Kick-off memo: floating amphibious robot for a school contest

A vocational school's robot club has ordered a floating amphibious robot for its contest. It works alone, with no remote control. It finds model ships by colour in an indoor pool, collects one at a time, brings it ashore up a ramp and fires balls at a wall. We build one a year, to order.

What the contest fixes:
- Ships weigh up to 200 g. They are up to 115 mm wide, 350 mm long and 80 to 120 mm high, keel to top. Their upper works differ.
- Ramps rise up to 1 in 10.
- Balls are hollow plastic, 30 mm across and 1.5 g each. A run uses three, and the wall is at least 1 m away.

What the club needs:
- Half an hour on one charge of an 11.1 V lithium pack, at 25 W on average.
- Less than 3 kg, so that one student can lift it out of the water.
- Stowed size within 550 x 350 x 420 mm, to fit the transport box.
- A bystander must be able to stop every drive at once, afloat or ashore, from any side and without upsetting the robot.
- Fingers must be kept off fast-turning parts.
- It lives in splashes and on wet floors, and water must not reach the drives.
- It is also a teaching piece, so the wiring must stay in view and within reach.

Money: aim for €2,500 in made and bought parts. With one robot to pay for everything, there is no budget for moulds or dies.

We are a small prototype shop for plastics and light sheet metal. The students do the assembly themselves with hand tools, over a few afternoons, and nobody on the team welds.

## Design

**A ship 350 mm long has to go somewhere**

The ship sets the layout. It weighs only 200 g, but it is 350 mm long and its upper works vary, so a gripper has no sure place to hold. An arm that lifts it over the bow would also carry that weight well ahead of the hull. I would rather not lift it at all. The robot swims over the ship, shuts it in and pushes it along, first through water and then over the floor.

That calls for an open channel between two hulls. A single hull loses on stability too. My floats have a waterplane of about 573 cm² together, centred 104 mm from the middle. For 2.3 litres displaced, the metacentre lies 57,300 x 104² / 2.3 million = 269 mm above the centre of buoyancy. One hull of the same length and waterplane would be 129 mm wide and give about 35 mm, which is below most of the equipment.

The channel is 124 mm wide, 4.5 mm clear on each side of the widest ship. Each float is 78 mm wide, 444 mm long and 85 mm deep. A sintered nylon shell with 1.2 mm walls would weigh about 0.38 kg for the pair, and could flood. Solid foam at 33 kg/m³ weighs 4.8 x 33 = 160 g and can't, so the floats are foam board in three layers of 40, 20 and 25 mm.

I lay everything out for water 50 mm above the floor under the wheels. Each millimetre of sinking carries 57 g, so at the full 3 kg the water would stand near 62 mm.

Two gates shut the bow, each on a standard servo on top of its float. One long bar could close the channel, but two open bars guide the ship from both sides. Ramps behind the bars lead on to a taper of about 20 degrees at each bow. Dragging a ship takes about 0.5 x 0.2 x 9.81 = 1 N. At the right gate's 217 mm tip that is 0.21 N m, against 0.54 N m rated.

A rake at the bow draws the ship in. Its micro servo gives 0.1 / 0.106 = 0.9 N at the paddle's edge, enough for a floating ship. The servo's case swings with the rake, so nothing hangs below the deck rails when it is raised. The camera loses sight of the ship close in, so a distance sensor at the stern follows its nose. The rake comes down at 100 mm and the gates shut at 10 mm.

**Wheels that stand in water**

The 90 mm wheels have their axles 45 mm up, under the water's surface. As paddles, tyres only 10 mm wide would find little water to push, so propulsion afloat comes from two bought ducted thrusters of 1.5 N each. They hang at the stern under plates that keep air out.

A motor on the wheel's own axis would have its shaft seal under water. An 18:26 spur pair lifts the shaft to 76 mm, 26 mm above the waterline. Both 25 mm gearmotors share one sealed tube across the stern, which is also the end stop for the ship. An O-ring of 3 mm cord in a 2.4 mm gap, squeezed 20%, closes each end. Each shaft has a lip seal and each lead a cable gland.

On the ramp a 3 kg robot needs 2.9 N, and the ship adds 1.2 N. Two wheels at a rated 0.26 N m give 2 x 0.26 / 0.045 = 11.6 N. Grip is the tighter limit: I estimate that 54% of the weight is on the wheels, so they need a friction of 4.1 / (0.54 x 29.4) = 0.26, and a little more for the casters' drag.

The bow rolls on two ball casters, since fixed rollers would scrub sideways in every turn. At the foot of the ramp the thrusters' tails, 54 mm behind the axle, drop 5.4 mm of their 7.5 mm clearance. Over the crest the keel uses 7.9 of its 10 mm.

**Balls, current and a stop that nobody presses**

A spring launcher has to be cocked again for each ball. A spinning wheel needs only a ball dropped into it. A 555-size motor turns a 50 mm wheel at 5,500 rpm, 14.4 m/s at its ring. The ball rolls along the far wall and leaves at up to half of that, 7.2 m/s. Without drag, 1 m takes 3.1 m/s. A micro servo with two blades lets one ball through at a stroke. The barrel turns up 45 degrees to throw over the camera, which looks ahead while it fires. The camera's own pan axis is upright, so its servo carries no weight in torque.

The pack holds 11.1 x 1.5 = 16.7 Wh, and half an hour at 25 W takes 12.5 Wh. If every drive stalls they draw about 14 A, under a 15 A main fuse, and each thinner branch has its own fuse or current limit.

A mushroom button is the usual stop, but I estimate that 8 N pressed down over the stern would capsize the robot. So the stop is pulled: a red ring key is held on a steel cone by its magnet and comes off with 3 N from any side. That opens a relay which feeds all the drives.

**One robot, no moulds, students with screwdrivers**

At one a year, most pieces with an odd shape are sintered PA12: gates, barrel, magazine, drive tube, drive wheels and small brackets. PA12 is porous, so the drive tube and its end cheeks are painted and only their seal faces machined. The floats' foam, the clear 3 mm polycarbonate deck and the 3 mm ABS strips on the floats are routed. Films and small flat ABS pieces are laser-cut.

The legs are 1.52 mm aluminium 5052 with at most one bend in each piece. Sawn 25.4 mm square tubes of 6063 tie them across. Bolt heads go inside these tubes through 6.5 mm access holes, with locknuts outside. The bolts then clamp one wall and can't crush the tube. The launch wheel and bushes are turned in acetal, and the pinions are hobbed. Servos, motors, thrusters, camera and sensors are catalogue units.

The leads of the drive motors and thrusters are tied to the right float and its leg before they climb to the deck, so that a snag doesn't reach the glands. The gate servos' leads go up the front legs. The controller board stands on the deck with its battery plug, fuse and USB port at the outboard end.

Assembly starts with the drive tube, its motors and wheels. The floats are built up from their strips, with servos, legs and gates first and foam after, and screwed to the drive unit. The deck is fitted out on the bench, with the launcher's squeeze set before its guard is closed, and then bolted to the legs. Relay, battery and most of the wiring come last, with the launch motor's hood over its finished terminals. The battery lifts out once two releasable ties are undone.

**Against the memo**

Ship width: met, 124 mm for 115. Length: met, with 362 mm between the drive tube and the gates' ramps at the corners of a full-width ship. Height: the tallest ship fits ashore and at the planned waterline. The rails are 174 mm above the floor and 124 mm above 50 mm of water. At 3 kg only 112 mm would be left, and a 120 mm ship would have to draw 8 mm. The distance sensor looks 44 mm above the water, so it misses any lower bow, and the whole of an 80 mm ship that draws more than 36 mm. For these ships collecting is missed. The sensor must sit lower, in a closed pocket let into the drive tube between the motors, so that the tube stays sealed and ships stop short of the glass. How low, above the ripples, is to be tested, and its lead needs a way out that neither opens the tube nor lies where ships stop. The drive tube's underside is 57 mm above the floor, so ships with low bows are to be tried. Finding ships by colour isn't shown: the camera must be taught their colours and tried under the pool's lights.

Stowed size: met, about 485 x 317 x 380 mm with the gates shut. Mass: I budget 2.1 kg, but my tally of the parts is nearer 2.4 kg without wiring. That leaves 0.6 kg under the limit of 3 kg, so it is to be weighed complete. Running time: met on paper, with a quarter of the pack to spare.

Ramp: met for torque. Grip on wet tiles is to be tested, and so is the landing, where the thrusters' 3 N must push the bow up until the wheels touch. Three balls fit in the tube; the 1 m range is to be tested. Stop: a 3 N pull cuts the power of every drive at once. The launch wheel alone would run on inside its guard, so a small relay on the controller board drops out with the key and puts 3.9 ohms across its motor. The winding adds 3.8 ohms, the motor gives 0.019 V per rad/s, and I estimate 0.00001 kg m² for wheel and rotor. The speed then falls to 37% every 0.00001 x 7.7 / 0.019² = 0.21 s, and to 5% in 0.64 s. That a sideways pull doesn't upset the robot is to be tested. Out in the pool the key is beyond arm's reach, so there the stop is missed until a hooked pole for its ring is supplied.

Fingers: a skirt, a floor and the barrel enclose the launch wheel, and the thrusters have guards. A flared mouth would be too wide to count as a guard, so the barrel's 32.5 mm bore runs straight to its end. ISO 13857 asks for 120 mm behind a round opening of this size. By the shortest way round the bend, the wheel is 57 mm from where the straight bore begins. A straight of 28 mm would give only 85 mm, so it is 64 mm long and gives 121 mm. The mouth reaches into the camera's sweep, so the camera turns 45 degrees to the left and 80 to the right. The thrusters' guards miss the same standard. Their aft openings only just fit inside a 13.8 mm square, which also asks for 120 mm, and the blades are 7.5 mm behind. Both ends need a mesh with square openings of at most 6 mm, and the thrust must then be measured. Bore and thruster guards are to be tried with a finger probe. Water: the drive tube's seals are to be tested. The gate servos are splash-proof. Plain micro servos are unsealed, so these are waterproof ones. The launch motor is unsealed too, so a sintered hood covers its top and sides down to 14 mm above its plate, where air and leads get in. Two screws free it. The motor's heat under the hood is to be tested, and so is spray through the gap. The controller board and the camera's board have no cover, so both get clear lacquer before they are fitted, with sockets and lens masked. The open board is the price of wiring in plain view and within reach. That is met for the leads on deck, floats and legs, but not for the ends under the launch motor's hood or the drive motors' leads inside the sealed drive tube; the club must say whether these may stay hidden.

Cost: not costed, so made and bought parts must be priced against €2,500 before release. Catalogue servos and motors, sintered parts without tooling and plain foam board serve it. Assembly: nothing is welded and hand tools are enough, but the hours, with the glue's setting times, must be added up against a few afternoons.

**Open points**

The model that follows doesn't have three changes yet, and these hold up its release: the distance sensor's lower seat, which is sintered with the drive tube, the thrusters' mesh and the hooked pole.

design.py (build123d, millimetres) builds the pieces and their assembly, and ends with product, the parts list, where each made piece names the folder of its shop programs. Its other words: bodies: what moves as one, the first standing still; joins: how the copies of a body hold; joints: a tree, each at 0 in the pose drawn; couples: gears, screws, belts and cables; rolls: how it runs on the floor; cables: drawn only; order: each copy with the way it comes from, and how far; show: about six seconds of the product at work; along: threaded on before the wire is fixed; yearly: how many are made in a year; spec: the ratings, loads, sizes and flows of such a product; drives: what moves each axis; tools: tool points with their payload. Part 1 of 3:

FILE: design.py
"""Autonomous amphibious catamaran: it rakes model ships into its channel, shuts two gates on them, rolls ashore and fires balls.

The bow is at -y. The right pontoon is at -x, the left one at +x.
It floats level, with the water near z = 50. Two ducted thrusters of 1.5 N drive and steer it afloat, two geared wheels ashore.
It lands bow first, steered by the camera, on slopes up to 1 in 10: the thrusters push the casters up the ramp until the wheels grip.
A ship may weigh 200 g, be 115 wide and 350 long, and stands 80 to 120 high: the gates and the drive pod then fence it in, afloat and ashore.
The open gates and the tapered bows funnel it into the channel, where a ranger on the pod follows its nose: the rake comes down at 100 mm, and the gates shut at 10.
The right gate opens first and shuts last. With the rake raised, nothing hangs below the rails in the channel. The camera looks ahead while a ball is fired.
A hand's press would sink it, so its emergency stop is pulled: a red ring key that comes off its magnet with 3 N.
"""
import math
from functools import cache

from build123d import *


RIGHT, LEFT = SIDES = (-1, 1)
CUT = Mode.SUBTRACT
M3_CLEAR, M2_CLEAR, PILOT, SMALL_PILOT = 3.4, 2.4, 2.3, 1.7
CSK_D = 6.8  # countersink for ISO 10642 M3
STANDOFF_H = 8

# Pontoons
PONTOON_X, INNER, OUTER, BOW_Y, STERN_Y = 105, -43, 35, 6, 450  # a pontoon's sides are measured from the gate's pivot
KEEL_Z, KEEL_T, BOW_RAKE = 10, 40, 22  # the square stern buoys the drive
LIP_T, LIP_OUT, LIP_BOW_Y = 0.5, 4, -28
MID_T, TOP_T, TOP_INSET, TOP_R = 20, 25, 1.5, 5
SCALLOP_R = 35  # room for the heel of the gate
FUNNEL_END_Y, FUNNEL_W, LIP_FUNNEL_W = 76, 25, 20  # the inner side of each bow tapers at 20 degrees and leads a ship in
WELL_X, WELL_Y, WELL_L, FOAM_R = 6, 322, 104, 6  # wheel well, open to the channel
BOND_W, BOND_L = 58, 218  # window in the lip, filled by the glue that joins the solid foam boards
PROBE_X, PROBE_Y, PROBE_D, NOTCH_L, NOTCH_DEPTH, PROBE_SLOT = 26, 81, 9.5, 24, 13, 12
TIE_YS, TIE_W, TIE_T = (113, 298), 3.6, 1.2
TIE_GROOVE = 1.5  # the ties lie flush in the channel's walls
STRIP_T, STRIP_IN, STRIP_OUT, NOSE_IN, NOSE_Y, NOSE_END_Y = 3, -37, 28, -12, -33, 26
COVER_T, COVER_L, COVER_W = 0.3, 178, 62
WINDOW_L, WINDOW_WS = 160, (46, 20)  # lightening window in the strip
GUARD_T, GUARD_L, GUARD_H = 1, 18, 41
LIP_Z = KEEL_Z + KEEL_T
MID_Z = LIP_Z + LIP_T
TOP_Z = MID_Z + MID_T
STRIP_Z = TOP_Z + TOP_T
FOOT_Z = STRIP_Z + STRIP_T
PONTOON_W = OUTER - INNER
STRIP_MID, COVER_Y = (STRIP_IN + STRIP_OUT) / 2, sum(TIE_YS) / 2

# Ball casters under the bow
CASTER_Y, CASTER_BALL, CASTER_D, CASTER_FLANGE_D, CASTER_FLANGE_T, CASTER_RISE, CASTER_H = 58, 15, 24, 31, 2.8, 9.5, 21
SEAT_D, SEAT_WALL = 26.8, 1.2

# Legs
LEG_X, LEG_YS, LEG_W, SHEET_T, BEND_R = 108, (46, 316), 42, 1.52, 1.52
FOOT_H, FOOT_L, FOOT_HOLE_X, FOOT_HOLE_Y, FOOT_EYE_Z = 55, 30, 12, 18, 25
LEG_BOLT_X, LOWER_BOLT_Z, UPPER_BOLT_Z, PLATE_EYE_Z = 14, 148, 181, 165
PLATE_Z, PLATE_H, ANGLE_H, ANGLE_L, ANGLE_HOLE_X, TUBE_AHEAD = 141, 45, 16, 18, 8, 6

# Deck
DECK_Z, DECK_T, DECK_W, DECK_BOW_Y, DECK_NOSE_W = 190, 3, 180, -4, 56
DECK_WINDOWS = ((-45, 107, 46, 82), (50, 107, 56, 82), (-53, 187, 26, 56), (72, 280, 16, 16), (22, 189, 80, 38), (0, 107, 12, 82))  # x, y, across, along; none lies under the board
TUBE, TUBE_WALL, FRONT_TUBE_L, REAR_TUBE_L, ACCESS_D = 25.4, 1, 292, 260, 6.5
RAIL_X, RAIL_H, RAIL_W, RAIL_WALL, RAIL_BOW_Y, RAIL_STERN_Y, RAIL_BOLT_X, RAIL_HOLE_Z = 19.5, 15.875, 12.7, 1, 4, 334, 12, 182
DECK_TOP = DECK_Z + DECK_T
TUBE_TOP = DECK_TOP + TUBE
TUBE_Z = DECK_TOP + TUBE / 2
FRONT_Y, REAR_Y = TUBE_YS = [y - TUBE_AHEAD for y in LEG_YS]
TUBE_BOLT_XS = [s * x for s in SIDES for x in (RAIL_BOLT_X, LEG_X - ANGLE_HOLE_X, LEG_X + ANGLE_HOLE_X)]

# Standard servo, 25-tooth spline, and the gates
SERVO_W, SERVO_L, SERVO_H, SERVO_NOSE, EAR_T, EAR_DROP = 20, 40.5, 36.5, 10, 2.5, 7.5
SERVO_MID = SERVO_L / 2 - SERVO_NOSE
SERVO_HOLES = [(x, SERVO_MID + y) for x in (-5, 5) for y in (-24, 24)]
SPLINE_D, SPLINE_TOP, HORN_T, HORN_HOLE = 5.9, 7, 2.5, 14
GATE_Y, GATE_T, HEEL_W, HEEL_H, HEEL_T, LEDGE_H = -13, 2.4, 64, 37, 10, 12
RIGHT_REACH, LEFT_REACH, LEFT_BAR_H, BAR_SETBACK, GATE_LIP_W = 217, 143, 20, 2, 16
RIB_REACH, RIB_T, RAMP_REACH, RAMP_L = 12, 2.4, 32, 64  # a rib behind each bar; with the gate open, its ramp hands a ship over to the taper of the bow
GATE_LIP_XS, TIP_LIFT = (32, 174), 7  # the gate's lip ends short of both hull lips, and its tip steps up over the far one
SERVO_Z = FOOT_Z + STANDOFF_H - EAR_DROP
GATE_Z = SERVO_Z - SPLINE_TOP - HORN_T

# Micro servo, measured from the face of its horn
MICRO_W, MICRO_L, MICRO_H, MICRO_NOSE, MICRO_SEAT, MICRO_HORN = 12.2, 23, 31, 6, 15.5, 7
MICRO_MID = MICRO_L / 2 - MICRO_NOSE
MICRO_HOLES = [(0, MICRO_MID + y) for y in (-14, 14)]
MICRO_LEAD, MICRO_LEAD_W, MICRO_LEAD_L = (0, -MICRO_NOSE, -27), 4, 2
HUB_T, EAR_BOSS_D, EAR_BOSS_H = 3, 6, 7.5
SEAT_SIDE, SEAT_SHIFT = EAR_BOSS_D / 2, 6  # a seat is open toward +x: the servo slides in sideways with its lead on

# Rake: the servo's horn is fast to the bracket and its case swings with the rake, so that it lifts out of the ship's way
RAKE_Y, RAKE_Z, RAKE_AHEAD, RAKE_DROP, RAKE_W, RAKE_UP, RAKE_DOWN = -16, 183, 14.5, 18, 18, 11, 85
RAKE_COLUMN, RAKE_PITCH, PADDLE_W, PADDLE_H, PADDLE_T, PADDLE_DROP = 4, 10, 110, 28, 2, 74
RAKE_FLANGE, RAKE_CORNER = 8, 4  # the strip's right edge is folded aft, down to the paddle
RAKE_FLANGE_YS = (PADDLE_H / 2 + 1 - PADDLE_DROP, RAKE_UP - RAKE_CORNER - 1)
RAKE_HUB_HOLES = [(RAKE_COLUMN, z * RAKE_PITCH / 2) for z in (-1, 1)]
PADDLE_HOLES = [(RAKE_COLUMN, -6.5 * RAKE_PITCH), (-RAKE_COLUMN, -8 * RAKE_PITCH)]
BRACKET_H, BRACKET_BOLT_YS = 14, (12, 28)  # one straight plate in line with the rail

# Camera
PAN_Y, PAN_RISE, BASE_W, BASE_H, BASE_FRONT, BASE_BACK, BASE_WALL, BASE_EAR_X, BASE_EAR_T = 44, 38, 40, 34, -18, 26, 1.5, 26, 3.5
CAMERA_W, CAMERA_H, CAMERA_T, CAMERA_TILT, LENS_Z, CAMERA_HOLE_X, CAMERA_HOLE_Z = 54, 50, 1.6, 12, 39, 6.5, 4.5
CAMERA_SEAT = Pos(0, -17.5, 8.5) * Rot(CAMERA_TILT, 0, 0)

# Infrared switches, M18 barrel
SENSOR_D, SENSOR_L, LENS_L, SENSOR_X, SENSOR_Z, SENSOR_SPLAY = 18, 45, 3, 88, 198, 23
SIDE_TAIL, HOLDER_T, HOLDER_HOLE_X, HOLDER_HOLE_Z, HOLDER_FLOOR, COLLAR_L, SENSOR_TIE_AT = (26, -26), 3, 12, 14, 3.5, 6, 8.5
TRIMMER_UP, PORT_D, PORT_UP = 5.5, 12.7, 3.2  # a port through holder and tube passes the lead, shows the lamp and lets a driver reach the trimmer
SENSOR_LEAD_D, COIL_AT, COIL_R, COIL_TURN, COIL_LEAN = 3, (-70, 206, 265), 26, 27, 20  # spare lead of the two right switches, tied in one coil
HOLDER_BOTTOM = -SENSOR_D / 2 - 0.5 - HOLDER_FLOOR

# Launcher
BALL_D, BORE_D, PIPE_D, BARREL_X, BARREL_Z = 30, 32.5, 35, 26, 252
NIP_Y, MUZZLE_RUN, SWEEP_R, ELEVATION = 189, 54, 32, 45
GUIDE_L = 64  # straight bore after the bend: it aims the ball, and keeps fingers 120 away from the launch wheel
MAGAZINE_Y, MAGAZINE_TOP, ELBOW_R, SPIGOT_L, SHELF_T, LUG_TURN = 266, 380, 30, 10, 4, -45
FEED_OFFSET, FEED_Z, BLADE_R, BLADE_SPAN, BLADE_T, FEED_STROKE, FEED_HORN = 30, 287, 22.5, 30, 2, 70, 45  # ball gate
FLY_D, FLY_CORD, FLY_BODY_D, FLY_W, FLY_HUB_D, FLY_HUB_H, FLY_BORE, SQUEEZE = 50, 5, 46, 8, 16, 8, 3.2, 1
FLY_GROOVE_R, KEY_HOLE, KEY_HOLES = FLY_BODY_D / 2, 7, 6
FLY_OFFSET = BORE_D / 2 - (BALL_D - SQUEEZE) - FLY_D / 2  # the ring presses the ball against the far wall
MOTOR_D, MOTOR_L, MOTOR_RISE, MOTOR_PITCH, MOTOR_SHAFT, MOTOR_FLAT, MOTOR_SHAFT_L, MOTOR_PLATE = 37, 62, 20, 25, 3.17, 1.3, 18, 4
POST_XS, POST_Y, POST_D, LUG_T, LUG_W, WEB_T = (-56, 24), 29, 7, 6.5, 10, 2.5  # stand
SKIRT_R, SKIRT_T, SKIRT_DROP, FLOOR_T, FLOOR_EDGE_X = 30, 1.6, 15, 2, -10.5  # skirt, floor and barrel shut the wheel in
FLOOR_HOLES = [Vector(FLY_OFFSET, 0) + Vector(-SKIRT_R - 2.5, 0).rotate(Axis.Z, a) for a in (-25, 25)]
SET_SCREW_Z = (FLY_W + FLY_HUB_H) / 2
HOOD_R, HOOD_ROOM, HOOD_WALL, HOOD_UP, HOOD_TOP, HOOD_FOOT_T = 20.5, 19, 1.2, 14, 70, 2.5  # splash hood, measured from the motor's plate; it has room for the terminals and their leads
HOOD_FOOT_X = POST_XS[0] - FLY_OFFSET
BALL_RISE = HUB_T + math.sqrt((BALL_D / 2) ** 2 - (FEED_OFFSET - BLADE_R) ** 2)
WAIST_RISE = BALL_RISE + BALL_D / 2

# Drive
POD_Y, POD_Z, POD_L, POD_D, POD_BORE, POD_PAD, VENT_X = 385, 76, 140, 38, 34, 20, 46
GLAND_XS, GLAND_D, GLAND_PITCH, GLAND_THREAD, GLAND_L, GLAND_BOSS_D, GLAND_SEAT = (-13, 13), 12, 1.5, 8, 22, 22, 25  # M12 x 1.5 glands seal and grip the motors' leads
GLAND_WALL, GLAND_NUT_FLATS, GLAND_NUT_T = 4, 15, 3  # each has its locknut in a pocket inside the pod
RANGER_W, RANGER_H, RANGER_T, RANGER_FACE, RANGER_RISE, RANGER_LEAD_D, CRADLE_WALL = 20, 10, 4, -18.5, 18, 2.6, 2  # it looks forward along the channel; a ship stops on the pod, short of its glass
SEAL_SEAT_L, SEAL_STOCK, SPIGOT_D, PIN_D, PIN_DROP, PIN_L = 12, 0.3, POD_BORE - 0.2, 4, 25, 3  # the seal's seats are machined; the clocking pins stand outside the bore
MODULE, PINION_TEETH, WHEEL_TEETH, BACKLASH, FACE_W = 1.5, 18, 26, 0.5, 7
CHEEK_T, SPIGOT_DEPTH, CHEEK_SCREW_Y, GEARMOTOR_D, GEARMOTOR_L, GEARMOTOR_PITCH, SHAFT_D, SHAFT_FLAT = 8, 10, 19, 25, 52, 17, 4, 1.5
SEAL_D, SEAL_T, RING_BORE, RING_CORD, RING_GROOVE_D, RING_GROOVE_W, RING_DEPTH = 8, 2, 29, 3, 29.2, 4, 6
WHEEL_D, TYRE_W, TYRE_T, BEAD_W, BEAD_T, TREADS, SPOKES = 90, 10, 3.5, 4, 1.5, 24, 6
SHOULDER_D, SHOULDER_L, WASHER_T, END_PLAY, NUT_POCKET = 6, 25, 1, 0.4, 4.5
RIM_D, TYRE_STRETCH = WHEEL_D - 2 * TYRE_T, 1.03
BUSH_SEAT, BUSH_D, BUSH_BORE, BUSH_L, BUSH_FLANGE_D, BUSH_FLANGE_T = 10, 10.06, 6.1, 9, 12, 1
PINION_W, HALF_TOOTH, PINION_TIP = FACE_W + 0.5, 180 / PINION_TEETH, MODULE * (PINION_TEETH / 2 + 1)
CENTRES = MODULE * (PINION_TEETH + WHEEL_TEETH) / 2
AXLE_DROP = POD_Z - WHEEL_D / 2
AXLE_AHEAD = math.sqrt(CENTRES**2 - AXLE_DROP**2)
HUB_L = SHOULDER_L - END_PLAY - 2 * BUSH_FLANGE_T
HUB_OUT = CHEEK_T + WASHER_T + END_PLAY / 2 + BUSH_FLANGE_T

# Thrusters, under the stern of the channel; a plate over each lies under water and keeps air out of its duct
THRUSTER_X, THRUSTER_Y, THRUSTER_Z, DUCT_D, DUCT_BORE, DUCT_L, THRUSTER_FOOT, THRUSTER_PITCH = 40, 418, 23.5, 32, 29, 20, 17, 25
PROP_D, PROP_PITCH, PROP_L, BLADES = 28, 22.5, 5, 3
ROOF_XS, ROOF_YS, ROOF_T = (18, 60), (380, STERN_Y), 2
ROOF_Z = THRUSTER_Z + THRUSTER_FOOT

# Supply and controls
BLOCK_L, BLOCK_W, BLOCK_T, STRAP_X = 112, 24, 25, 30
PACK_L, PACK_W, PACK_H, BOX_WALL, BOX_H, STUD_PITCH = 105, 17, 34, 1.2, 43, 12
BOX_L, BOX_W = PACK_L + 1 + 2 * BOX_WALL, PACK_W + 1 + 2 * BOX_WALL
BOX_Z = POD_Z + POD_PAD + BLOCK_T
CAN_Y, CAN_D, CAN_H = 13, 25, 25
REGULATOR_X, REGULATOR_Y, REGULATOR_PITCH, REGULATOR_EAR = -78, 226, 50, 2  # under the deck's edge, outside the channel
RELAY_X, RELAY_BOLT_XS, RELAY_TAB_T = -113, (-82, -72), 2
STOP_X, STOP_AFT, STOP_PITCH, STOP_PLATE_T, STOP_PLATE_W = 40, 25, 24, 3.04, 34  # on the side that is free of leads
STOP_D, STOP_FLANGE_T, STOP_L, STOP_PIP_D, STOP_PIP_H, KEY_H, KEY_RING_D, KEY_RING_CORD = 22, 4, 22, 8, 2, 6, 22, 4
LEAD_D, THIN_TIE_W, THIN_TIE_T = 3.6, 2.5, 1  # the four leads from the pod are tied, two by two, to the right strip and the right stern leg
STRIP_TIE = Plane((-95, 405, FOOT_Z), x_dir=(-1, 1, 0), z_dir=(1, 1, 0))  # over the wheel well
SWITCH_AT, PANEL_Y, PANEL_W, PANEL_H, PANEL_FOOT, PANEL_HOLE, START_Z, TAG_PITCH = (70, 245), 133, 38, 24, 16, (10, 14), 14, 6
BOARD_AT, BOARD_L, BOARD_W, BOARD_T, BOARD_EDGE = (-28, 261), 120, 66, 1.6, 4
BOARD_Z = DECK_TOP + STANDOFF_H
BOARD_HOLES = [(x, j * (BOARD_W / 2 - BOARD_EDGE)) for x in (BOARD_EDGE - BOARD_L / 2, BOARD_L / 4) for j in (-1, 1)]  # all clear of the launcher
SERVO_ROW_X, SERVO_ROW_PITCH, SIGNAL_ROW_Y, POWER_ROW_Y = 53.5, 8.5, -27.5, 26.5
PH_PITCH, XH_PITCH, MICRO_FIT_PITCH, VH_PITCH, XT30_PITCH, XT60_PITCH = 2, 2.5, 3, 3.96, 5, 7.2  # JST, Molex and Amass plugs
SOCKETS = {  # middle of each socket's pins on the board; battery, fuse and the Nano's USB port are at its outboard end, in the open
    **{name: (SERVO_ROW_X, 13 - SERVO_ROW_PITCH * k) for k, name in enumerate(("right gate", "left gate", "ball gate", "pan", "rake"))},
    **{name: (x, SIGNAL_ROW_Y) for name, x in (("coil", -46.5), ("stop", -37), ("right side", -27), ("right ahead", -17), ("start", -8), ("probe", 0), ("camera", 10), ("left ahead", 21), ("left side", 38.5))},
    **{name: (x, POWER_ROW_Y) for name, x in (("main", -45), ("contact", -32), ("right drive", -18), ("left drive", -2), ("launcher", 14), ("regulator", 44))},
    "battery": (-54, 7.5), "channel": (18, -13), "buffer": (55, 25), "right thruster": (28, 5), "left thruster": (36.5, 5),
}


def block(x, y, z, mode=Mode.ADD):
    """A block between two values along each axis."""
    with Locations((sum(x) / 2, sum(y) / 2, sum(z) / 2)):
        Box(*(abs(b - a) for a, b in (x, y, z)), mode=mode)


def rod(d, at, way, length, mode=Mode.ADD):
    """A round boss, or a hole, from a point along a direction."""
    with Locations(Plane(at, z_dir=way)):
        Cylinder(d / 2, length, align=(Align.CENTER, Align.CENTER, Align.MIN), mode=mode)


def about(size, middle=0):
    return middle - size / 2, middle + size / 2


def handed(part, side):
    """A left piece as it is, or its mirror image for the right."""
    return part if side == LEFT else mirror(part, Plane.YZ)


X, Y, Z = Vector(1, 0, 0), Vector(0, 1, 0), Vector(0, 0, 1)
PINION_SCREW_WAY = -X.rotate(Axis.Z, HALF_TOOTH)


# ---------------------------------------------------------------- pontoons


def well_outline():
    with BuildSketch() as well:
        with Locations((WELL_X, WELL_Y)):
            RectangleRounded(PONTOON_W, WELL_L, FOAM_R, align=(Align.MAX, Align.MIN))
    return well.sketch


def channel_side(bow_y, taper):
    """What a layer loses toward the channel: the wheel well, the taper of the bow and a groove for each tie."""
    with BuildSketch() as cuts:
        add(well_outline())
        Polygon((INNER, bow_y), (INNER + taper, bow_y), (INNER, FUNNEL_END_Y), align=None)
        with Locations([(INNER + TIE_GROOVE - FOAM_R, y) for y in TIE_YS]):
            Circle(FOAM_R)
    return cuts.sketch


@cache
def make_keel_foam(side):
    with BuildPart() as keel:
        with BuildSketch(Plane.YZ.offset(INNER)):
            Polygon((BOW_Y + BOW_RAKE, 0), (STERN_Y, 0), (STERN_Y, KEEL_T), (BOW_Y, KEEL_T), (BOW_Y, BOW_RAKE), align=None)
        extrude(amount=PONTOON_W, dir=X)
        extrude(channel_side(BOW_Y, FUNNEL_W), KEEL_T, mode=CUT)
        with BuildSketch():
            with Locations((0, CASTER_Y)):
                Circle(SEAT_D / 2 + 0.1)
            if side == RIGHT:  # open to the side, so that no air is trapped round the probe's pins
                with Locations((OUTER, PROBE_Y)):
                    SlotCenterToCenter(2 * (OUTER - PROBE_X), PROBE_SLOT)
        extrude(amount=KEEL_T, mode=CUT)
    return handed(keel.part, side)


@cache
def make_middle_foam():
    with BuildPart() as layer:
        block((INNER, OUTER), (BOW_Y, STERN_Y), (0, MID_T))
        extrude(channel_side(BOW_Y, FUNNEL_W), MID_T, mode=CUT)
        rod(2 * SCALLOP_R, (0, GATE_Y, 0), Z, MID_T, CUT)
        rod(PROBE_D, (PROBE_X, PROBE_Y, 0), Z, MID_T, CUT)
    return layer.part


@cache
def make_top_foam(side):
    with BuildPart() as layer:
        block((INNER, OUTER - TOP_INSET), (BOW_Y, STERN_Y), (0, TOP_T))
        fillet(layer.edges().filter_by(Axis.Y).group_by(Axis.Z)[-1], TOP_R)
        extrude(channel_side(BOW_Y, FUNNEL_W), TOP_T, mode=CUT)
        rod(2 * SCALLOP_R, (0, GATE_Y, 0), Z, TOP_T, CUT)
        if side == RIGHT:  # way down for the lead of the water probe
            with BuildSketch():
                with Locations((OUTER, PROBE_Y)):
                    RectangleRounded(2 * NOTCH_DEPTH, NOTCH_L, FOAM_R)
            extrude(amount=TOP_T, mode=CUT)
    return handed(layer.part, side)


@cache
def make_hull_lip():
    with BuildPart() as lip:
        with BuildSketch() as plan:
            with Locations((INNER, LIP_BOW_Y)):
                Rectangle(PONTOON_W + LIP_OUT, STERN_Y - LIP_BOW_Y, align=Align.MIN)
            add(channel_side(LIP_BOW_Y, LIP_FUNNEL_W), mode=CUT)
            fillet(plan.vertices().group_by(Axis.Y)[0], FOAM_R)
            with Locations(((INNER + OUTER) / 2, COVER_Y)):
                RectangleRounded(BOND_W, BOND_L, FOAM_R, mode=CUT)
            with Locations([(OUTER + LIP_OUT, y) for y in TIE_YS]):
                Rectangle(2 * LIP_OUT, TIE_W + 2, mode=CUT)
            with Locations((PROBE_X, PROBE_Y)):
                Circle(PROBE_D / 2, mode=CUT)
            with Locations((0, GATE_Y)):  # way for the key to the horn's screw
                Circle(4, mode=CUT)
        extrude(amount=LIP_T)
    return lip.part


STRIP_SUNK = [(x, GATE_Y + y) for x, y in SERVO_HOLES] + [(LEG_X - PONTOON_X + i * FOOT_HOLE_X, y + FOOT_HOLE_Y) for y in LEG_YS for i in (-1, 1)]
STRIP_PLAIN = [((POD_L + CHEEK_T) / 2 - PONTOON_X, POD_Y + i * CHEEK_SCREW_Y) for i in (-1, 1)]
STRIP_TIE_HOLES = [(-p.X - PONTOON_X, p.Y) for p in (STRIP_TIE.from_local_coords((x, 0)) for x in about(2 * (LEAD_D + THIN_TIE_T)))]


def strip_window():
    """Under the cover; it narrows toward the stern leg, where the wheel's load bends the strip most."""
    (front, back), (wide, narrow) = about(WINDOW_L, COVER_Y), WINDOW_WS
    with BuildSketch() as window:
        Polygon(*((x, front) for x in about(wide, STRIP_MID)), *((x, back) for x in about(-narrow, STRIP_MID)), align=None)
        fillet(window.vertices(), FOAM_R)
    return window.sketch


@cache
def make_top_strip(side):
    with BuildPart() as strip:
        with BuildSketch() as plan:
            Polygon((NOSE_IN, NOSE_Y), (STRIP_OUT, NOSE_Y), (STRIP_OUT, STERN_Y), (STRIP_IN, STERN_Y), (STRIP_IN, FUNNEL_END_Y - 10), (NOSE_IN, NOSE_END_Y), align=None)
            fillet(plan.vertices(), 3)
            add(strip_window(), mode=CUT)
            with Locations((0, GATE_Y)):
                Circle(7, mode=CUT)
            with Locations(STRIP_PLAIN + STRIP_TIE_HOLES * (side == RIGHT)):
                Circle(M3_CLEAR / 2, mode=CUT)
        extrude(amount=STRIP_T)
        with Locations([Plane((x, y, 0), z_dir=-Z) for x, y in STRIP_SUNK]):
            CounterSinkHole(M3_CLEAR / 2, CSK_D / 2, counter_sink_angle=90)
    return handed(strip.part, side)


def flat_piece(length, width, thickness, radius):
    with BuildPart() as flat:
        with BuildSketch():
            RectangleRounded(length, width, radius)
        extrude(amount=thickness)
    return flat.part


@cache
def make_strip_cover():
    return flat_piece(COVER_W, COVER_L, COVER_T, 3)


@cache
def make_bow_guard():
    return flat_piece(GUARD_L, GUARD_H, GUARD_T, 2)


@cache
def make_caster_seat():
    height = LIP_Z - CASTER_RISE
    with BuildPart() as seat:
        rod(SEAT_D, (0, 0, 0), Z, height)
        chamfer(seat.edges().group_by(Axis.Z)[-1], 0.5)
        rod(SEAT_D - 2 * SEAT_WALL, (0, 0, 0), Z, height - SEAT_WALL, CUT)
    return seat.part


# ---------------------------------------------------------------- legs and deck


def angle_profile(flange, upright):
    """A bent corner at the origin, with one leg along x and the other along y."""
    with BuildSketch() as profile:
        Polygon((0, 0), (flange, 0), (flange, SHEET_T), (SHEET_T, SHEET_T), (SHEET_T, upright), (0, upright), align=None)
        fillet(profile.vertices().sort_by_distance((0, 0, 0))[0], BEND_R + SHEET_T)
        fillet(profile.vertices().sort_by_distance((SHEET_T, SHEET_T, 0))[0], BEND_R)
    return profile.sketch


# Bent brackets: width, flange, upright, holes in the flange (x, y, d), holes in the upright (x, z, d)
LEG_FOOT = (LEG_W, FOOT_L, FOOT_H, [(i * FOOT_HOLE_X, FOOT_HOLE_Y, M3_CLEAR) for i in (-1, 1)],
            [(i * LEG_BOLT_X, LOWER_BOLT_Z - FOOT_Z, M3_CLEAR) for i in (-1, 1)] + [(0, FOOT_EYE_Z, M3_CLEAR)])
LEG_ANGLE = (LEG_W, ANGLE_L, ANGLE_H, [(i * ANGLE_HOLE_X, TUBE_AHEAD + 3 * SHEET_T, M3_CLEAR) for i in (-1, 1)],
             [(i * LEG_BOLT_X, DECK_Z - UPPER_BOLT_Z, M3_CLEAR) for i in (-1, 1)])
START_PANEL = (PANEL_W, PANEL_FOOT, PANEL_H, [(i * PANEL_HOLE[1], PANEL_HOLE[0], M3_CLEAR) for i in (-1, 1)],
               [(0, START_Z, 12.2)] + [(i * 12, 9, 2.5) for i in (-1, 1)])
CORNER_R = 2


def bent_bracket(width, flange, upright, flange_holes, upright_holes):
    with BuildPart() as bracket:
        extrude(Plane.YZ * angle_profile(flange, upright), width / 2, both=True)
        fillet(bracket.edges().filter_by(Axis.Z).group_by(Axis.Y)[-1] + bracket.edges().filter_by(Axis.Y).group_by(Axis.Z)[-1], CORNER_R)
        for x, y, d in flange_holes:
            rod(d, (x, y, 0), Z, SHEET_T, CUT)
        for x, z, d in upright_holes:
            rod(d, (x, 0, z), Y, SHEET_T, CUT)
    return bracket.part


@cache
def make_leg_foot():
    return bent_bracket(*LEG_FOOT)


@cache
def make_leg_angle():
    return bent_bracket(*LEG_ANGLE)


@cache
def make_start_panel():
    return bent_bracket(*START_PANEL)


@cache
def make_leg_plate():
    with BuildPart() as plate:
        with BuildSketch():
            RectangleRounded(LEG_W, PLATE_H, 1, align=(Align.CENTER, Align.MIN))
            with Locations([(i * LEG_BOLT_X, z - PLATE_Z) for i in (-1, 1) for z in (LOWER_BOLT_Z, PLATE_EYE_Z, UPPER_BOLT_Z)]):
                Circle(M3_CLEAR / 2, mode=CUT)
        extrude(amount=SHEET_T)
    return plate.part


STAND_FEET = [(BARREL_X + x, NIP_Y + i * POST_Y) for x in POST_XS for i in (-1, 1)]
PANEL_FEET = [(PANEL_HOLE[0] - DECK_W / 2, PANEL_Y + i * PANEL_HOLE[1]) for i in (-1, 1)]
BOARD_FEET = [(BOARD_AT[0] + x, BOARD_AT[1] + y) for x, y in BOARD_HOLES]
TUBE_BOLTS = [(x, y) for x in TUBE_BOLT_XS for y in TUBE_YS]
REGULATOR_FEET = [(REGULATOR_X, y) for y in about(REGULATOR_PITCH, REGULATOR_Y)]
BASE_BOLT_XS, STOP_BOLT_XS = about(2 * BASE_EAR_X), about(STOP_PITCH, STOP_X)


@cache
def make_deck():
    with BuildPart() as deck:
        with BuildSketch() as plan:
            with Locations((0, FRONT_Y)):
                Rectangle(DECK_W, REAR_Y - FRONT_Y, align=(Align.CENTER, Align.MIN))
            with Locations((0, DECK_BOW_Y)):
                Rectangle(DECK_NOSE_W, FRONT_Y - DECK_BOW_Y, align=(Align.CENTER, Align.MIN))
            with Locations([(0, y) for y in TUBE_YS]):
                Rectangle(2 * LEG_X + LEG_W, TUBE)
            fillet(plan.vertices(), 4)
            for x, y, across, along in DECK_WINDOWS:
                with Locations((x, y)):
                    RectangleRounded(across, along, 5, mode=CUT)
            with Locations(TUBE_BOLTS + STAND_FEET + PANEL_FEET + BOARD_FEET + REGULATOR_FEET):
                Circle(M3_CLEAR / 2, mode=CUT)
            with Locations([(x, FRONT_Y) for x in BASE_BOLT_XS] + [(x, REAR_Y) for x in RELAY_BOLT_XS + STOP_BOLT_XS]):
                Circle(ACCESS_D / 2, mode=CUT)
            with Locations((0, CAN_Y)):
                Circle(CAN_D / 2 + 0.15, mode=CUT)
            with Locations(SWITCH_AT):
                Circle(6.1, mode=CUT)
        extrude(amount=DECK_T)
    return deck.part


# Holes in the sawn sections: diameter, where the drill starts, its direction, depth
def wall_bolt(at, way):
    """A bolt goes out through one wall along way, with its head inside the tube; it is put in and driven through the wall opposite."""
    return [(ACCESS_D, Vector(at) - way * TUBE / 2, way, TUBE_WALL), (M3_CLEAR, Vector(at) + way * TUBE / 2, -way, TUBE_WALL)]


def upright_bolts(xs, way):
    return [hole for x in xs for hole in wall_bolt((x, 0, 0), way)]


FRONT_TUBE_HOLES = upright_bolts(TUBE_BOLT_XS, -Z) + upright_bolts(BASE_BOLT_XS, Z) + [hole for s in SIDES for hole in (
    (PORT_D, (s * SENSOR_X, -TUBE / 2, SENSOR_Z + PORT_UP - TUBE_Z), Y, TUBE),
    *(hole for x in about(2 * HOLDER_HOLE_X, s * SENSOR_X) for hole in wall_bolt((x, 0, SENSOR_Z + HOLDER_HOLE_Z - TUBE_Z), -Y)),
    *((M3_CLEAR, (s * (FRONT_TUBE_L / 2 - 20), -TUBE / 2, z), Y, TUBE_WALL) for z in (-4.5, 4.5)))]
REAR_TUBE_HOLES = upright_bolts(TUBE_BOLT_XS, -Z) + upright_bolts(RELAY_BOLT_XS + STOP_BOLT_XS, Z)


def rail_holes(side):
    holes = [(M3_CLEAR, (side * (RAIL_BOLT_X - RAIL_X), y, 0), -Z, RAIL_WALL) for y in TUBE_YS]
    return holes + [(M3_CLEAR, (0, y, RAIL_HOLE_Z - DECK_Z), X, RAIL_WALL) for y in BRACKET_BOLT_YS if side == RIGHT]


def cross_tube(length, holes):
    with BuildPart() as tube:
        with BuildSketch(Plane.YZ):
            Rectangle(TUBE, TUBE)
            Rectangle(TUBE - 2 * TUBE_WALL, TUBE - 2 * TUBE_WALL, mode=CUT)
        extrude(amount=length / 2, both=True)
        for hole in holes:
            rod(*hole, CUT)
    return tube.part


@cache
def make_front_tube():
    return cross_tube(FRONT_TUBE_L, FRONT_TUBE_HOLES)


@cache
def make_rear_tube():
    return cross_tube(REAR_TUBE_L, REAR_TUBE_HOLES)


@cache
def make_rail(side):
    with BuildPart() as rail:
        block((0, -side * RAIL_W), (RAIL_BOW_Y, RAIL_STERN_Y), (-RAIL_WALL, 0))
        block((0, -side * RAIL_WALL), (RAIL_BOW_Y, RAIL_STERN_Y), (-RAIL_H, 0))
        for hole in rail_holes(side):
            rod(*hole, CUT)
    return rail.part


# ---------------------------------------------------------------- gates and rake


def gate_heel():
    """The ledge that the horn is screwed to, with a way up to the horn's screw."""
    block(about(HEEL_W), about(HEEL_T), (-LEDGE_H, 0))
    rod(6.4, (0, 0, 0), -Z, HEEL_H, CUT)
    for x in about(2 * HORN_HOLE):
        rod(SMALL_PILOT, (x, 0, 0), -Z, 9, CUT)


def gate_rib(way, face, length, z):
    outline = ((-12, face), (length, face), (length, face + GATE_T), (RAMP_L, RIB_REACH), (0, RAMP_REACH), (-4, RAMP_REACH - 1))
    extrude(Face(Wire.make_polygon([(way * x, y, z) for x, y in outline])), RIB_T, dir=Z)


@cache
def make_right_gate():
    heel, step, tip = HEEL_W / 2, GATE_LIP_XS[1], RIGHT_REACH
    with BuildPart() as gate:
        block(about(HEEL_W), (-HEEL_T / 2, GATE_T - HEEL_T / 2), (-HEEL_H, 0))
        with BuildSketch(Plane.XZ.offset(HEEL_T / 2 - BAR_SETBACK)):
            Polygon((heel, -HEEL_H), (step, -HEEL_H), (step + TIP_LIFT, TIP_LIFT - HEEL_H), (tip, TIP_LIFT - HEEL_H), (tip, -17), (tip - 12, -17), (tip - 12, -20),
                    (heel + 16, -14), (heel + 12, -6), (heel, -6), align=None)
            with Locations((tip - 36, -24.5)):
                Circle(1.5, mode=CUT)
        extrude(amount=GATE_T, dir=Y)
        for x in (-heel, heel - GATE_T):
            block((x, x + GATE_T), about(HEEL_T), (-HEEL_H, 0))
        gate_rib(1, BAR_SETBACK - HEEL_T / 2, step, -HEEL_H)
        gate_heel()
    return gate.part


@cache
def make_left_gate():
    heel, tip = HEEL_W / 2, -LEFT_REACH
    with BuildPart() as gate:
        with BuildSketch(Plane.XZ.offset(-HEEL_T / 2)):
            Polygon((heel, 0), (-heel, 0), (tip, -2), (tip, -LEFT_BAR_H), (-heel, -LEFT_BAR_H), (-heel, 0.5 - HEEL_H), (heel, 0.5 - HEEL_H), align=None)
            with Locations((heel - 7, -17)):
                Circle(1.5, mode=CUT)
        extrude(amount=GATE_T)
        gate_rib(-1, HEEL_T / 2 - GATE_T, LEFT_REACH, -LEFT_BAR_H)
        gate_heel()
    return gate.part


@cache
def make_gate_lip():
    return flat_piece(GATE_LIP_XS[1] - GATE_LIP_XS[0], GATE_LIP_W, LIP_T, 2)


def micro_seat():
    """Window and pilots for a micro servo whose ears lie on z = 0."""
    with BuildSketch() as seat:
        with Locations((0, MICRO_MID)):
            Rectangle(MICRO_W + 0.4, MICRO_L + 0.4)
        with Locations(MICRO_HOLES):
            Circle(SMALL_PILOT / 2)
    return seat.sketch


def seat_micro(place):
    """Bosses under the ears of a micro servo, and its window through them."""
    for x, y in MICRO_HOLES:
        rod(EAR_BOSS_D, place.from_local_coords((x, y, 0)), -Z, EAR_BOSS_H)
    extrude(place * micro_seat(), -EAR_BOSS_H, mode=CUT)


@cache
def make_rake_bracket():
    """Bolted to the right rail; the servo's horn is screwed to its nose."""
    nose, reach, drop = MICRO_HORN + 4, BRACKET_BOLT_YS[1] + 6 - RAKE_Y, RAKE_Z - RAIL_HOLE_Z
    with BuildPart() as bracket:
        with BuildSketch():
            with Locations((-nose, drop)):
                RectangleRounded(nose + reach, BRACKET_H, 2, align=(Align.MIN, Align.CENTER))
            with Locations([(y - RAKE_Y, drop) for y in BRACKET_BOLT_YS]):
                Circle(M3_CLEAR / 2, mode=CUT)
            with GridLocations(2 * MICRO_HORN, 0, 2, 1):
                Circle(M2_CLEAR / 2, mode=CUT)
        extrude(amount=HUB_T)
    return bracket.part


@cache
def make_rake_hub():
    """Carries the servo's case, and the strip ahead of it; y runs down the rake."""
    nose, tail = (y + way * SEAT_SIDE for (x, y), way in zip(MICRO_HOLES, (-1, 1)))
    with BuildPart() as hub:
        with BuildSketch(Plane.XY.offset(-MICRO_SEAT)):
            Circle(-nose)
            Rectangle(-2 * nose, tail, align=(Align.CENTER, Align.MIN))
            split(bisect_by=Plane.YZ.offset(SEAT_SIDE), keep=Keep.BOTTOM)
        extrude(amount=-EAR_BOSS_H)
        block((-RAKE_AHEAD, -MICRO_W / 2 - 0.2), about(2 * RAKE_UP - 2, RAKE_DROP), (-RAIL_X - RAKE_W / 2, -MICRO_SEAT))
        extrude(Plane.XY.offset(-MICRO_SEAT) * micro_seat(), -EAR_BOSS_H, mode=CUT)
        for across, up in RAKE_HUB_HOLES:
            rod(PILOT, (-RAKE_AHEAD, RAKE_DROP - up, -RAIL_X - across), X, RAKE_AHEAD - MICRO_W / 2, CUT)
    return hub.part


@cache
def make_rake_strip():
    with BuildPart() as strip:
        with BuildSketch():
            with Locations((0, RAKE_UP)):
                RectangleRounded(RAKE_W, RAKE_UP + RAKE_DOWN, RAKE_CORNER, align=(Align.CENTER, Align.MAX))
            with Locations((RAKE_COLUMN, -3.5 * RAKE_PITCH), (-RAKE_COLUMN, -4 * RAKE_PITCH)):
                with GridLocations(0, RAKE_PITCH, 1, 9):
                    Circle(M3_CLEAR / 2, mode=CUT)
        extrude(amount=SHEET_T)
        (low, high), corner = RAKE_FLANGE_YS, BEND_R + SHEET_T
        fold = Plane((-RAKE_W / 2 - corner, low, SHEET_T), x_dir=X, z_dir=Y)
        extrude(fold * angle_profile(corner + 1, RAKE_FLANGE), high - low, dir=Y)
    return strip.part


@cache
def make_rake_paddle():
    with BuildPart() as paddle:
        with BuildSketch():
            RectangleRounded(PADDLE_W, PADDLE_H, 2)
            with Locations([(x, z + PADDLE_DROP) for x, z in PADDLE_HOLES] + [(PADDLE_W / 2 - 7, 0)]):
                Circle(M3_CLEAR / 2, mode=CUT)
        extrude(amount=PADDLE_T)
    return paddle.part


# ---------------------------------------------------------------- camera and sensors


@cache
def make_camera_base():
    seat = PAN_RISE - MICRO_SEAT
    with BuildPart() as base:
        block(about(BASE_W), (BASE_FRONT, BASE_BACK), (0, BASE_H))
        fillet(base.edges().filter_by(Axis.Y).group_by(Axis.Z)[-1], 2)
        with BuildSketch(Plane.XZ.offset(-BASE_FRONT)) as mouth:
            with Locations((0, BASE_H / 2)):
                Rectangle(BASE_W - 2 * BASE_WALL, BASE_H - 2 * BASE_WALL)
            chamfer(mouth.vertices().group_by(Axis.Y)[0], 6)
        extrude(amount=BASE_FRONT - BASE_BACK + BASE_WALL, mode=CUT)
        block((-8.5, SEAT_SIDE), (-12, BASE_BACK), (0, seat))  # tower for the pan servo
        block((-7.5, 7 + SEAT_SHIFT), (-12, BASE_BACK - 3), (seat, BASE_H), CUT)
        extrude(Plane.XY.offset(seat) * micro_seat(), BASE_WALL + 2 - seat, mode=CUT)
        block(about(9), (-12, 0), (BASE_WALL + 2, 14), CUT)
        for s in SIDES:
            for y, z in ((FRONT_Y - PAN_Y, 14), (BASE_FRONT + 6, 10)):
                rod(3, (s * BASE_W / 2, y, z), -s * X, BASE_WALL, CUT)
        with BuildSketch():
            with Locations((0, FRONT_Y - PAN_Y)):
                SlotCenterToCenter(2 * BASE_EAR_X, 12)
                Rectangle(BASE_W - 2 * BASE_WALL, 12, mode=CUT)
                with GridLocations(2 * BASE_EAR_X, 0, 2, 1):
                    Circle(M3_CLEAR / 2, mode=CUT)
        extrude(amount=BASE_EAR_T)
    return base.part


@cache
def make_camera_bracket():
    with BuildPart() as bracket:
        with BuildSketch(Plane(CAMERA_SEAT * Plane.XZ.location)):
            with Locations((0, -1)):
                RectangleRounded(22, 20, 2)
        extrude(amount=-8)
        split(bisect_by=Plane.XY)
        with BuildSketch():
            with Locations((0, -4.5)):
                RectangleRounded(22, 19, 3)
            with GridLocations(2 * MICRO_HORN, 0, 2, 1):
                Circle(M2_CLEAR / 2, mode=CUT)
        extrude(amount=HUB_T)
        with Locations(CAMERA_SEAT):
            for x in about(2 * CAMERA_HOLE_X):
                rod(PILOT, (x, 0, CAMERA_HOLE_Z), Y, 8, CUT)
    return bracket.part


def side_aim(side):
    return Vector(side * math.cos(math.radians(SENSOR_SPLAY)), -math.sin(math.radians(SENSOR_SPLAY)), 0)


@cache
def make_sensor_holder(side):
    tail_x, tail_y = SIDE_TAIL
    seats = (Plane((0, -HOLDER_T, 0), X, -Y), Plane((tail_x, tail_y, 0), Z.cross(side_aim(LEFT)), side_aim(LEFT)))
    with BuildPart() as holder:
        with BuildSketch(Plane.XY.offset(HOLDER_BOTTOM)):
            Polygon((-16, 0), (-16, tail_y), (tail_x + 8, tail_y - 18), (tail_x + 18, tail_y + 8), (16, 0), align=None)
        extrude(amount=HOLDER_FLOOR, dir=Z)
        block(about(32), (-HOLDER_T, 0), (HOLDER_BOTTOM, HOLDER_HOLE_Z + 4))
        for seat in seats:
            rod(SENSOR_D + 4, seat.origin, seat.z_dir, COLLAR_L)
            rod(SENSOR_D + 0.2, seat.origin, seat.z_dir, COLLAR_L, CUT)
            with Locations(seat):  # slots for the tie
                for s in SIDES:
                    block((s * SENSOR_D / 2, s * (SENSOR_D / 2 + 1.6)), (HOLDER_BOTTOM, 0), about(TIE_W + 0.6, SENSOR_TIE_AT), CUT)
        rod(PORT_D - 1.5, (0, 0, PORT_UP), -Y, HOLDER_T, CUT)
        for x in about(2 * HOLDER_HOLE_X):
            rod(M3_CLEAR, (x, 0, HOLDER_HOLE_Z), -Y, HOLDER_T, CUT)
    return handed(holder.part, side)


# ---------------------------------------------------------------- launcher


def elbow(d, start, way, hinge, angle, mode=Mode.ADD):
    """A round section at start, facing along way, swung about a hinge that lies along x."""
    revolve(Face(Wire.make_circle(d / 2, Plane(start, x_dir=X, z_dir=way))), Axis(hinge, -X), angle, mode=mode)


@cache
def make_barrel():
    rise = math.radians(ELEVATION)
    bend, hinge = (0, -MUZZLE_RUN, 0), (0, -MUZZLE_RUN, SWEEP_R)
    throat = Plane((0, -MUZZLE_RUN - SWEEP_R * math.sin(rise), SWEEP_R * (1 - math.cos(rise))), x_dir=X, z_dir=(0, -math.cos(rise), math.sin(rise)))
    joint = MAGAZINE_Y - ELBOW_R - SPIGOT_L - NIP_Y
    with BuildPart() as barrel:
        with BuildSketch():
            with Locations([(POST_XS[1] - 4, i * POST_Y) for i in (-1, 1)]):
                SlotCenterToCenter(8, LUG_W)
        extrude(amount=LUG_T)
        rod(9, (0, -17, 0), Z, PIPE_D / 2 + 13)  # cable post; the leads lie loose past it
        rod(PIPE_D + 3.4, (0, joint - 2, 0), Y, SPIGOT_L + 2)
        for d, mode in ((PIPE_D, Mode.ADD), (BORE_D, CUT)):
            rod(d, bend, Y, MUZZLE_RUN + joint, mode)
            elbow(d, bend, Y, hinge, ELEVATION, mode)
            rod(d, throat.origin, throat.z_dir, GUIDE_L, mode)
        rod(PIPE_D + 0.2, (0, joint, 0), Y, SPIGOT_L, CUT)
        rod(FLY_D + 4, (FLY_OFFSET, 0, 7), -Z, PIPE_D, CUT)  # window for the launch wheel
        rod(M3_CLEAR, (-5, -17, PIPE_D / 2 + 8), X, 10, CUT)
        for i in (-1, 1):
            rod(M3_CLEAR, (POST_XS[1], i * POST_Y, 0), Z, LUG_T, CUT)
    return barrel.part


@cache
def make_magazine():
    top, feed = MAGAZINE_TOP - BARREL_Z, FEED_Z - BARREL_Z
    shelf = Plane((FEED_OFFSET, 0, feed - MICRO_SEAT))
    with BuildPart() as magazine:
        with BuildSketch(shelf):  # shelf for the ball gate's servo
            with Locations((SEAT_SIDE, MICRO_MID)):
                RectangleRounded(13, 38, 3, align=(Align.MAX, Align.CENTER))
            with Locations((-14, -2)):
                Rectangle(14, 20)
        extrude(amount=-SHELF_T)
        with BuildSketch(Plane.XY.offset(top).rotated((0, 0, LUG_TURN))):  # boss at the mouth
            with Locations((PIPE_D / 2, 0)):
                SlotCenterToCenter(7, 9)
            with Locations((PIPE_D / 2 + 3.5, 0)):
                Circle(M3_CLEAR / 2, mode=CUT)
        extrude(amount=-24)
        with BuildSketch(Plane.XZ.rotated((0, 0, LUG_TURN + 180))):  # cable eye, opposite the boss
            with Locations((PIPE_D / 2, feed + 14)):
                SlotCenterToCenter(8, 7)
                with Locations((4, 0)):
                    Circle(M3_CLEAR / 2, mode=CUT)
        extrude(amount=2, both=True)
        for d, mode in ((PIPE_D, Mode.ADD), (BORE_D, CUT)):
            rod(d, (0, 0, ELBOW_R), Z, top - ELBOW_R, mode)
            elbow(d, (0, 0, ELBOW_R), Z, (0, -ELBOW_R, ELBOW_R), 90, mode)
            rod(d, (0, -ELBOW_R, 0), -Y, SPIGOT_L, mode)
        seat_micro(shelf)
        for z, thickness in ((feed, HUB_T), (feed + WAIST_RISE - BLADE_T / 2, BLADE_T)):
            rod(2 * BLADE_R + 2, (FEED_OFFSET, 0, z - 0.6), Z, thickness + 1.2, CUT)
    return magazine.part


def blade_outline(angle):
    with BuildSketch() as blade:
        with BuildLine():
            rim = CenterArc((0, 0), BLADE_R, angle - BLADE_SPAN / 2, BLADE_SPAN)
            root = CenterArc((0, 0), 3.5, angle + 90, 180)
            Line(rim @ 1, root @ 0)
            Line(root @ 1, rim @ 0)
        make_face()
    return blade.sketch


@cache
def make_ball_gate():
    """The upper blade is between two balls before the lower one lets go: one ball a stroke."""
    with BuildPart() as gate:
        with BuildSketch():
            SlotCenterToCenter(2 * MICRO_HORN, 7.4, rotation=FEED_HORN)
        extrude(amount=HUB_T)
        extrude(blade_outline(180), HUB_T, dir=Z)
        rod(7.2, (0, 0, 0), Z, WAIST_RISE + BLADE_T / 2)
        extrude(Plane.XY.offset(WAIST_RISE - BLADE_T / 2) * blade_outline(180 - FEED_STROKE), BLADE_T, dir=Z)
        with PolarLocations(MICRO_HORN, 2, FEED_HORN):
            rod(M2_CLEAR, (0, 0, 0), Z, HUB_T, CUT)
    return gate.part


def half_disc(radius):
    """About the launch wheel's axis, on the side away from the barrel."""
    with BuildSketch() as half:
        with Locations((FLY_OFFSET, 0)):
            Circle(radius)
        split(bisect_by=Plane.YZ.offset(FLY_OFFSET), keep=Keep.BOTTOM)
    return half.sketch

@cache
def make_launcher_stand():
    floor, (inner, outer) = DECK_TOP - BARREL_Z, POST_XS
    edge = -PIPE_D / 2 - 2
    with BuildPart() as stand:
        with BuildSketch([Plane.XZ.offset(i * POST_Y - WEB_T / 2) for i in (-1, 1)]):
            Polygon((inner, floor), (outer, floor), (outer, 0), (edge, 0), (edge, MOTOR_RISE), (inner, MOTOR_RISE), align=None)
            Circle(PIPE_D / 2 + 0.1, mode=CUT)
            with Locations(((inner + outer) / 2, floor + 17)):
                RectangleRounded(outer - inner - 24, 14, 6, mode=CUT)
        extrude(amount=WEB_T)
        with BuildSketch(Plane.XY.offset(MOTOR_RISE)):
            with Locations(((inner - POST_D / 2 + edge) / 2, 0)):
                RectangleRounded(edge - inner + POST_D / 2, 2 * POST_Y + POST_D + 1, 3)
            add(half_disc(SKIRT_R))
            with Locations((FLY_OFFSET, 0)):  # the slots set the wheel's squeeze on the ball, before the floor goes on
                SlotCenterToCenter(3, 13.4, mode=CUT)
                with GridLocations(0, MOTOR_PITCH, 1, 2):
                    SlotCenterToCenter(3, M3_CLEAR, mode=CUT)
        extrude(amount=-MOTOR_PLATE)
        with BuildSketch(Plane.XY.offset(-SKIRT_DROP)):  # the skirt keeps fingers and loose wires off the wheel
            add(half_disc(SKIRT_R))
            add(half_disc(SKIRT_R - SKIRT_T), mode=CUT)
        extrude(amount=SKIRT_DROP + MOTOR_RISE)
        block((edge - SKIRT_T, edge), about(2 * POST_Y), (FLY_W / 2 + 2, MOTOR_RISE))  # closes the gap over the barrel
        rod(M3_CLEAR, (FLY_OFFSET, 0, SET_SCREW_Z), -X, SKIRT_R + 1, CUT)  # way for the set screw and its key
        for at in FLOOR_HOLES:
            rod(POST_D, at - SKIRT_DROP * Z, Z, 11)
            rod(PILOT, at - SKIRT_DROP * Z, Z, 9, CUT)
        for i in (-1, 1):
            for x, top in ((inner, MOTOR_RISE), (outer, 0)):
                rod(POST_D, (x, i * POST_Y, floor), Z, top - floor - (MOTOR_PLATE if top else 0))
                rod(PILOT, (x, i * POST_Y, floor), Z, 9, CUT)
                rod(PILOT, (x, i * POST_Y, top), -Z, 9, CUT)
    return stand.part


@cache
def make_guard_floor():
    """Screwed under the skirt; it fills the room between the stand's webs, up to the barrel."""
    width = 2 * POST_Y - WEB_T - 0.5
    with BuildPart() as guard:
        with BuildSketch():
            add(half_disc(SKIRT_R))
            with Locations((FLY_OFFSET, 0)):
                Rectangle(FLOOR_EDGE_X - FLY_OFFSET, width, align=(Align.MIN, Align.CENTER))
                Rectangle(4 * SKIRT_R, width, mode=Mode.INTERSECT)
            with Locations(FLOOR_HOLES):
                Circle(POST_D / 2 + 1)
                Circle(M3_CLEAR / 2, mode=CUT)
        extrude(amount=FLOOR_T)
    return guard.part


@cache
def make_motor_hood():
    """Keeps splashes off the launch motor and its terminals; it is open below, for air and the leads."""
    with BuildPart() as hood:
        for wall, top, mode in ((HOOD_WALL, HOOD_TOP, Mode.ADD), (0, HOOD_TOP - HOOD_WALL, CUT)):
            with BuildSketch(Plane.XY.offset(HOOD_UP)):
                with Locations((-HOOD_ROOM / 2, 0)):
                    SlotCenterToCenter(HOOD_ROOM, 2 * (HOOD_R + wall))
            extrude(amount=top - HOOD_UP, mode=mode)
        for s in SIDES:  # feet on the stand's posts
            block(about(POST_D, HOOD_FOOT_X), (s * HOOD_R, s * (HOOD_R + HOOD_FOOT_T)), (0, HOOD_UP + 6))
            block(about(POST_D, HOOD_FOOT_X), (s * HOOD_R, s * (POST_Y + 4)), (0, HOOD_FOOT_T))
            rod(M3_CLEAR, (HOOD_FOOT_X, s * POST_Y, 0), Z, HOOD_FOOT_T, CUT)
    return hood.part


@cache
def make_launch_wheel():
    with BuildPart() as wheel:
        Cylinder(FLY_BODY_D / 2, FLY_W)
        rod(FLY_HUB_D, (0, 0, FLY_W / 2), Z, FLY_HUB_H)
        chamfer(wheel.edges().group_by(Axis.Z)[-1], 0.5)
        Torus(FLY_GROOVE_R, FLY_CORD / 2, mode=CUT)
        Hole(FLY_BORE / 2)
        with PolarLocations(MOTOR_PITCH / 2, KEY_HOLES, 90):  # ways for the key to the motor's screws
            Hole(KEY_HOLE / 2)
        rod(3, (-FLY_HUB_D / 2, 0, SET_SCREW_Z), X, FLY_HUB_D, CUT)  # tapped through for the M3 set screw
    return wheel.part


# ---------------------------------------------------------------- drive


def gear_outline(teeth):
    """Involute teeth at 20 degrees, the first on the x axis."""
    pitch = MODULE * teeth / 2
    base, root, tip = pitch * math.cos(math.radians(20)), pitch - 1.25 * MODULE, pitch + MODULE
    involute = lambda r: math.sqrt((r / base) ** 2 - 1) - math.acos(base / r)
    half = lambda r: (math.pi * MODULE - BACKLASH) / (4 * pitch) + involute(pitch) - involute(max(r, base))
    polar = lambda r, a: (r * math.cos(a), r * math.sin(a))
    radii, step = [base + (tip - base) * k / 4 for k in range(5)], 2 * math.pi / teeth
    with BuildSketch() as gear:
        with BuildLine():
            for a in (k * step for k in range(teeth)):
                for s in (-1, 1):
                    Line(polar(root, a + s * half(root)), polar(base, a + s * half(base)))
                    Spline([polar(r, a + s * half(r)) for r in radii])
                Line(polar(tip, a - half(tip)), polar(tip, a + half(tip)))
                Line(polar(root, a + half(root)), polar(root, a + step - half(root)))
        make_face()
    return gear.sketch


def flatted(d, flat):
    with BuildSketch() as section:
        Circle(d / 2)
        with Locations((-flat, 0)):
            Rectangle(d, d, align=(Align.MAX, Align.CENTER), mode=CUT)
    return section.sketch


@cache
def make_pinion():
    with BuildPart() as pinion:
        extrude(gear_outline(PINION_TEETH), PINION_W, dir=Z)
        rod(SHAFT_D, (0, 0, 0), Z, PINION_W, CUT)
        rod(3, (0, 0, PINION_W / 2), PINION_SCREW_WAY, PINION_TIP, CUT)  # tapped M3, between two teeth
        Cone(SHAFT_D / 2 + 0.5, SHAFT_D / 2 - 0.5, 1, align=(Align.CENTER, Align.CENTER, Align.MIN), mode=CUT)
    return pinion.part


@cache
def make_drive_wheel():
    inside = RIM_D - 2 * BEAD_T - 3
    with BuildPart() as wheel:
        with BuildSketch(Plane.XY.offset(HUB_L - TYRE_W)):
            Circle(RIM_D / 2)
            Circle(inside / 2, mode=CUT)
            with PolarLocations(0, SPOKES):
                Rectangle(inside / 2 + 0.5, 2, align=(Align.MIN, Align.CENTER))
        extrude(amount=TYRE_W)
        with BuildSketch(Plane.XY.offset(HUB_L - TYRE_W / 2)):  # groove for the tyre's bead
            Circle(RIM_D / 2)
            Circle(RIM_D / 2 - BEAD_T, mode=CUT)
        extrude(amount=BEAD_W / 2, both=True, mode=CUT)
        extrude(gear_outline(WHEEL_TEETH), FACE_W, dir=Z)
        with PolarLocations(11.5, SPOKES, 180 / SPOKES):
            rod(6, (0, 0, 0), Z, FACE_W, CUT)
        rod(BUSH_SEAT + 5, (0, 0, 0), Z, HUB_L)
        rod(BUSH_SEAT, (0, 0, 0), Z, HUB_L, CUT)
        chamfer([e for e in wheel.edges().filter_by(GeomType.CIRCLE) if abs(e.radius - BUSH_SEAT / 2) < 0.1], 0.5)
    return wheel.part


@cache
def make_bush():
    with BuildPart() as bush:
        rod(BUSH_D, (0, 0, 0), Z, BUSH_L)
        chamfer(bush.edges().group_by(Axis.Z)[-1], 0.5)
        rod(BUSH_FLANGE_D, (0, 0, 0), -Z, BUSH_FLANGE_T)
        Hole(BUSH_BORE / 2)
    return bush.part


@cache
def make_cheek(side):
    """Closes one end of the pod, and carries both the gearmotor and the wheel's axle."""
    top, axle, reach = STRIP_Z - POD_Z, (-AXLE_AHEAD, -AXLE_DROP), CHEEK_SCREW_Y + 5
    with BuildPart() as cheek:
        rod(SPIGOT_D, (0, 0, 0), -Z, SPIGOT_DEPTH)
        chamfer(cheek.edges().group_by(Axis.Z)[0], 0.8)
        with BuildSketch(Plane.XY.offset(-RING_DEPTH)):
            Circle(POD_BORE / 2)
            Circle(RING_GROOVE_D / 2, mode=CUT)
        extrude(amount=RING_GROOVE_W / 2, both=True, mode=CUT)
        rod(GEARMOTOR_D + 0.6, (0, 0, 0), -Z, SPIGOT_DEPTH, CUT)
        with BuildSketch() as plan:
            Polygon((reach, top), (-reach, top), (-reach, -AXLE_DROP - 9), (-8, -AXLE_DROP - 9), (16, -15), (reach, 4), align=None)
            fillet(plan.vertices().sort_by(Axis.Y)[:4], 8)
        extrude(amount=CHEEK_T, dir=Z)
        with BuildSketch(Plane.XY.offset(CHEEK_T)):
            with Locations((-4, -14.5)):
                RectangleRounded(32, 13, 5)
            with Locations((0, 12)):
                RectangleRounded(28, 9, 4)
        extrude(amount=3 - CHEEK_T, mode=CUT)
        rod(7.3, (0, 0, 0), Z, 3, CUT)
        with Locations((0, 0, CHEEK_T)):
            CounterBoreHole(SHAFT_D / 2 + 0.4, SEAL_D / 2 + 0.1, SEAL_T)  # a 4 x 8 x 2 lip seal is bedded here in epoxy
            with GridLocations(GEARMOTOR_PITCH, 0, 2, 1):
                CounterSinkHole(M3_CLEAR / 2, CSK_D / 2, CHEEK_T, 90)
        rod(PIN_D + 0.5, (0, -PIN_DROP, 0), Z, PIN_L + 1, CUT)
        rod(5.2, (*axle, 0), Z, CHEEK_T, CUT)
        with BuildSketch():
            with Locations(axle):
                RegularPolygon(4.15, 6, major_radius=False)
        extrude(amount=NUT_POCKET, mode=CUT)
        for x in about(2 * CHEEK_SCREW_Y):
            rod(PILOT, (x, top, CHEEK_T / 2), -Y, 9, CUT)
    return handed(cheek.part, side)
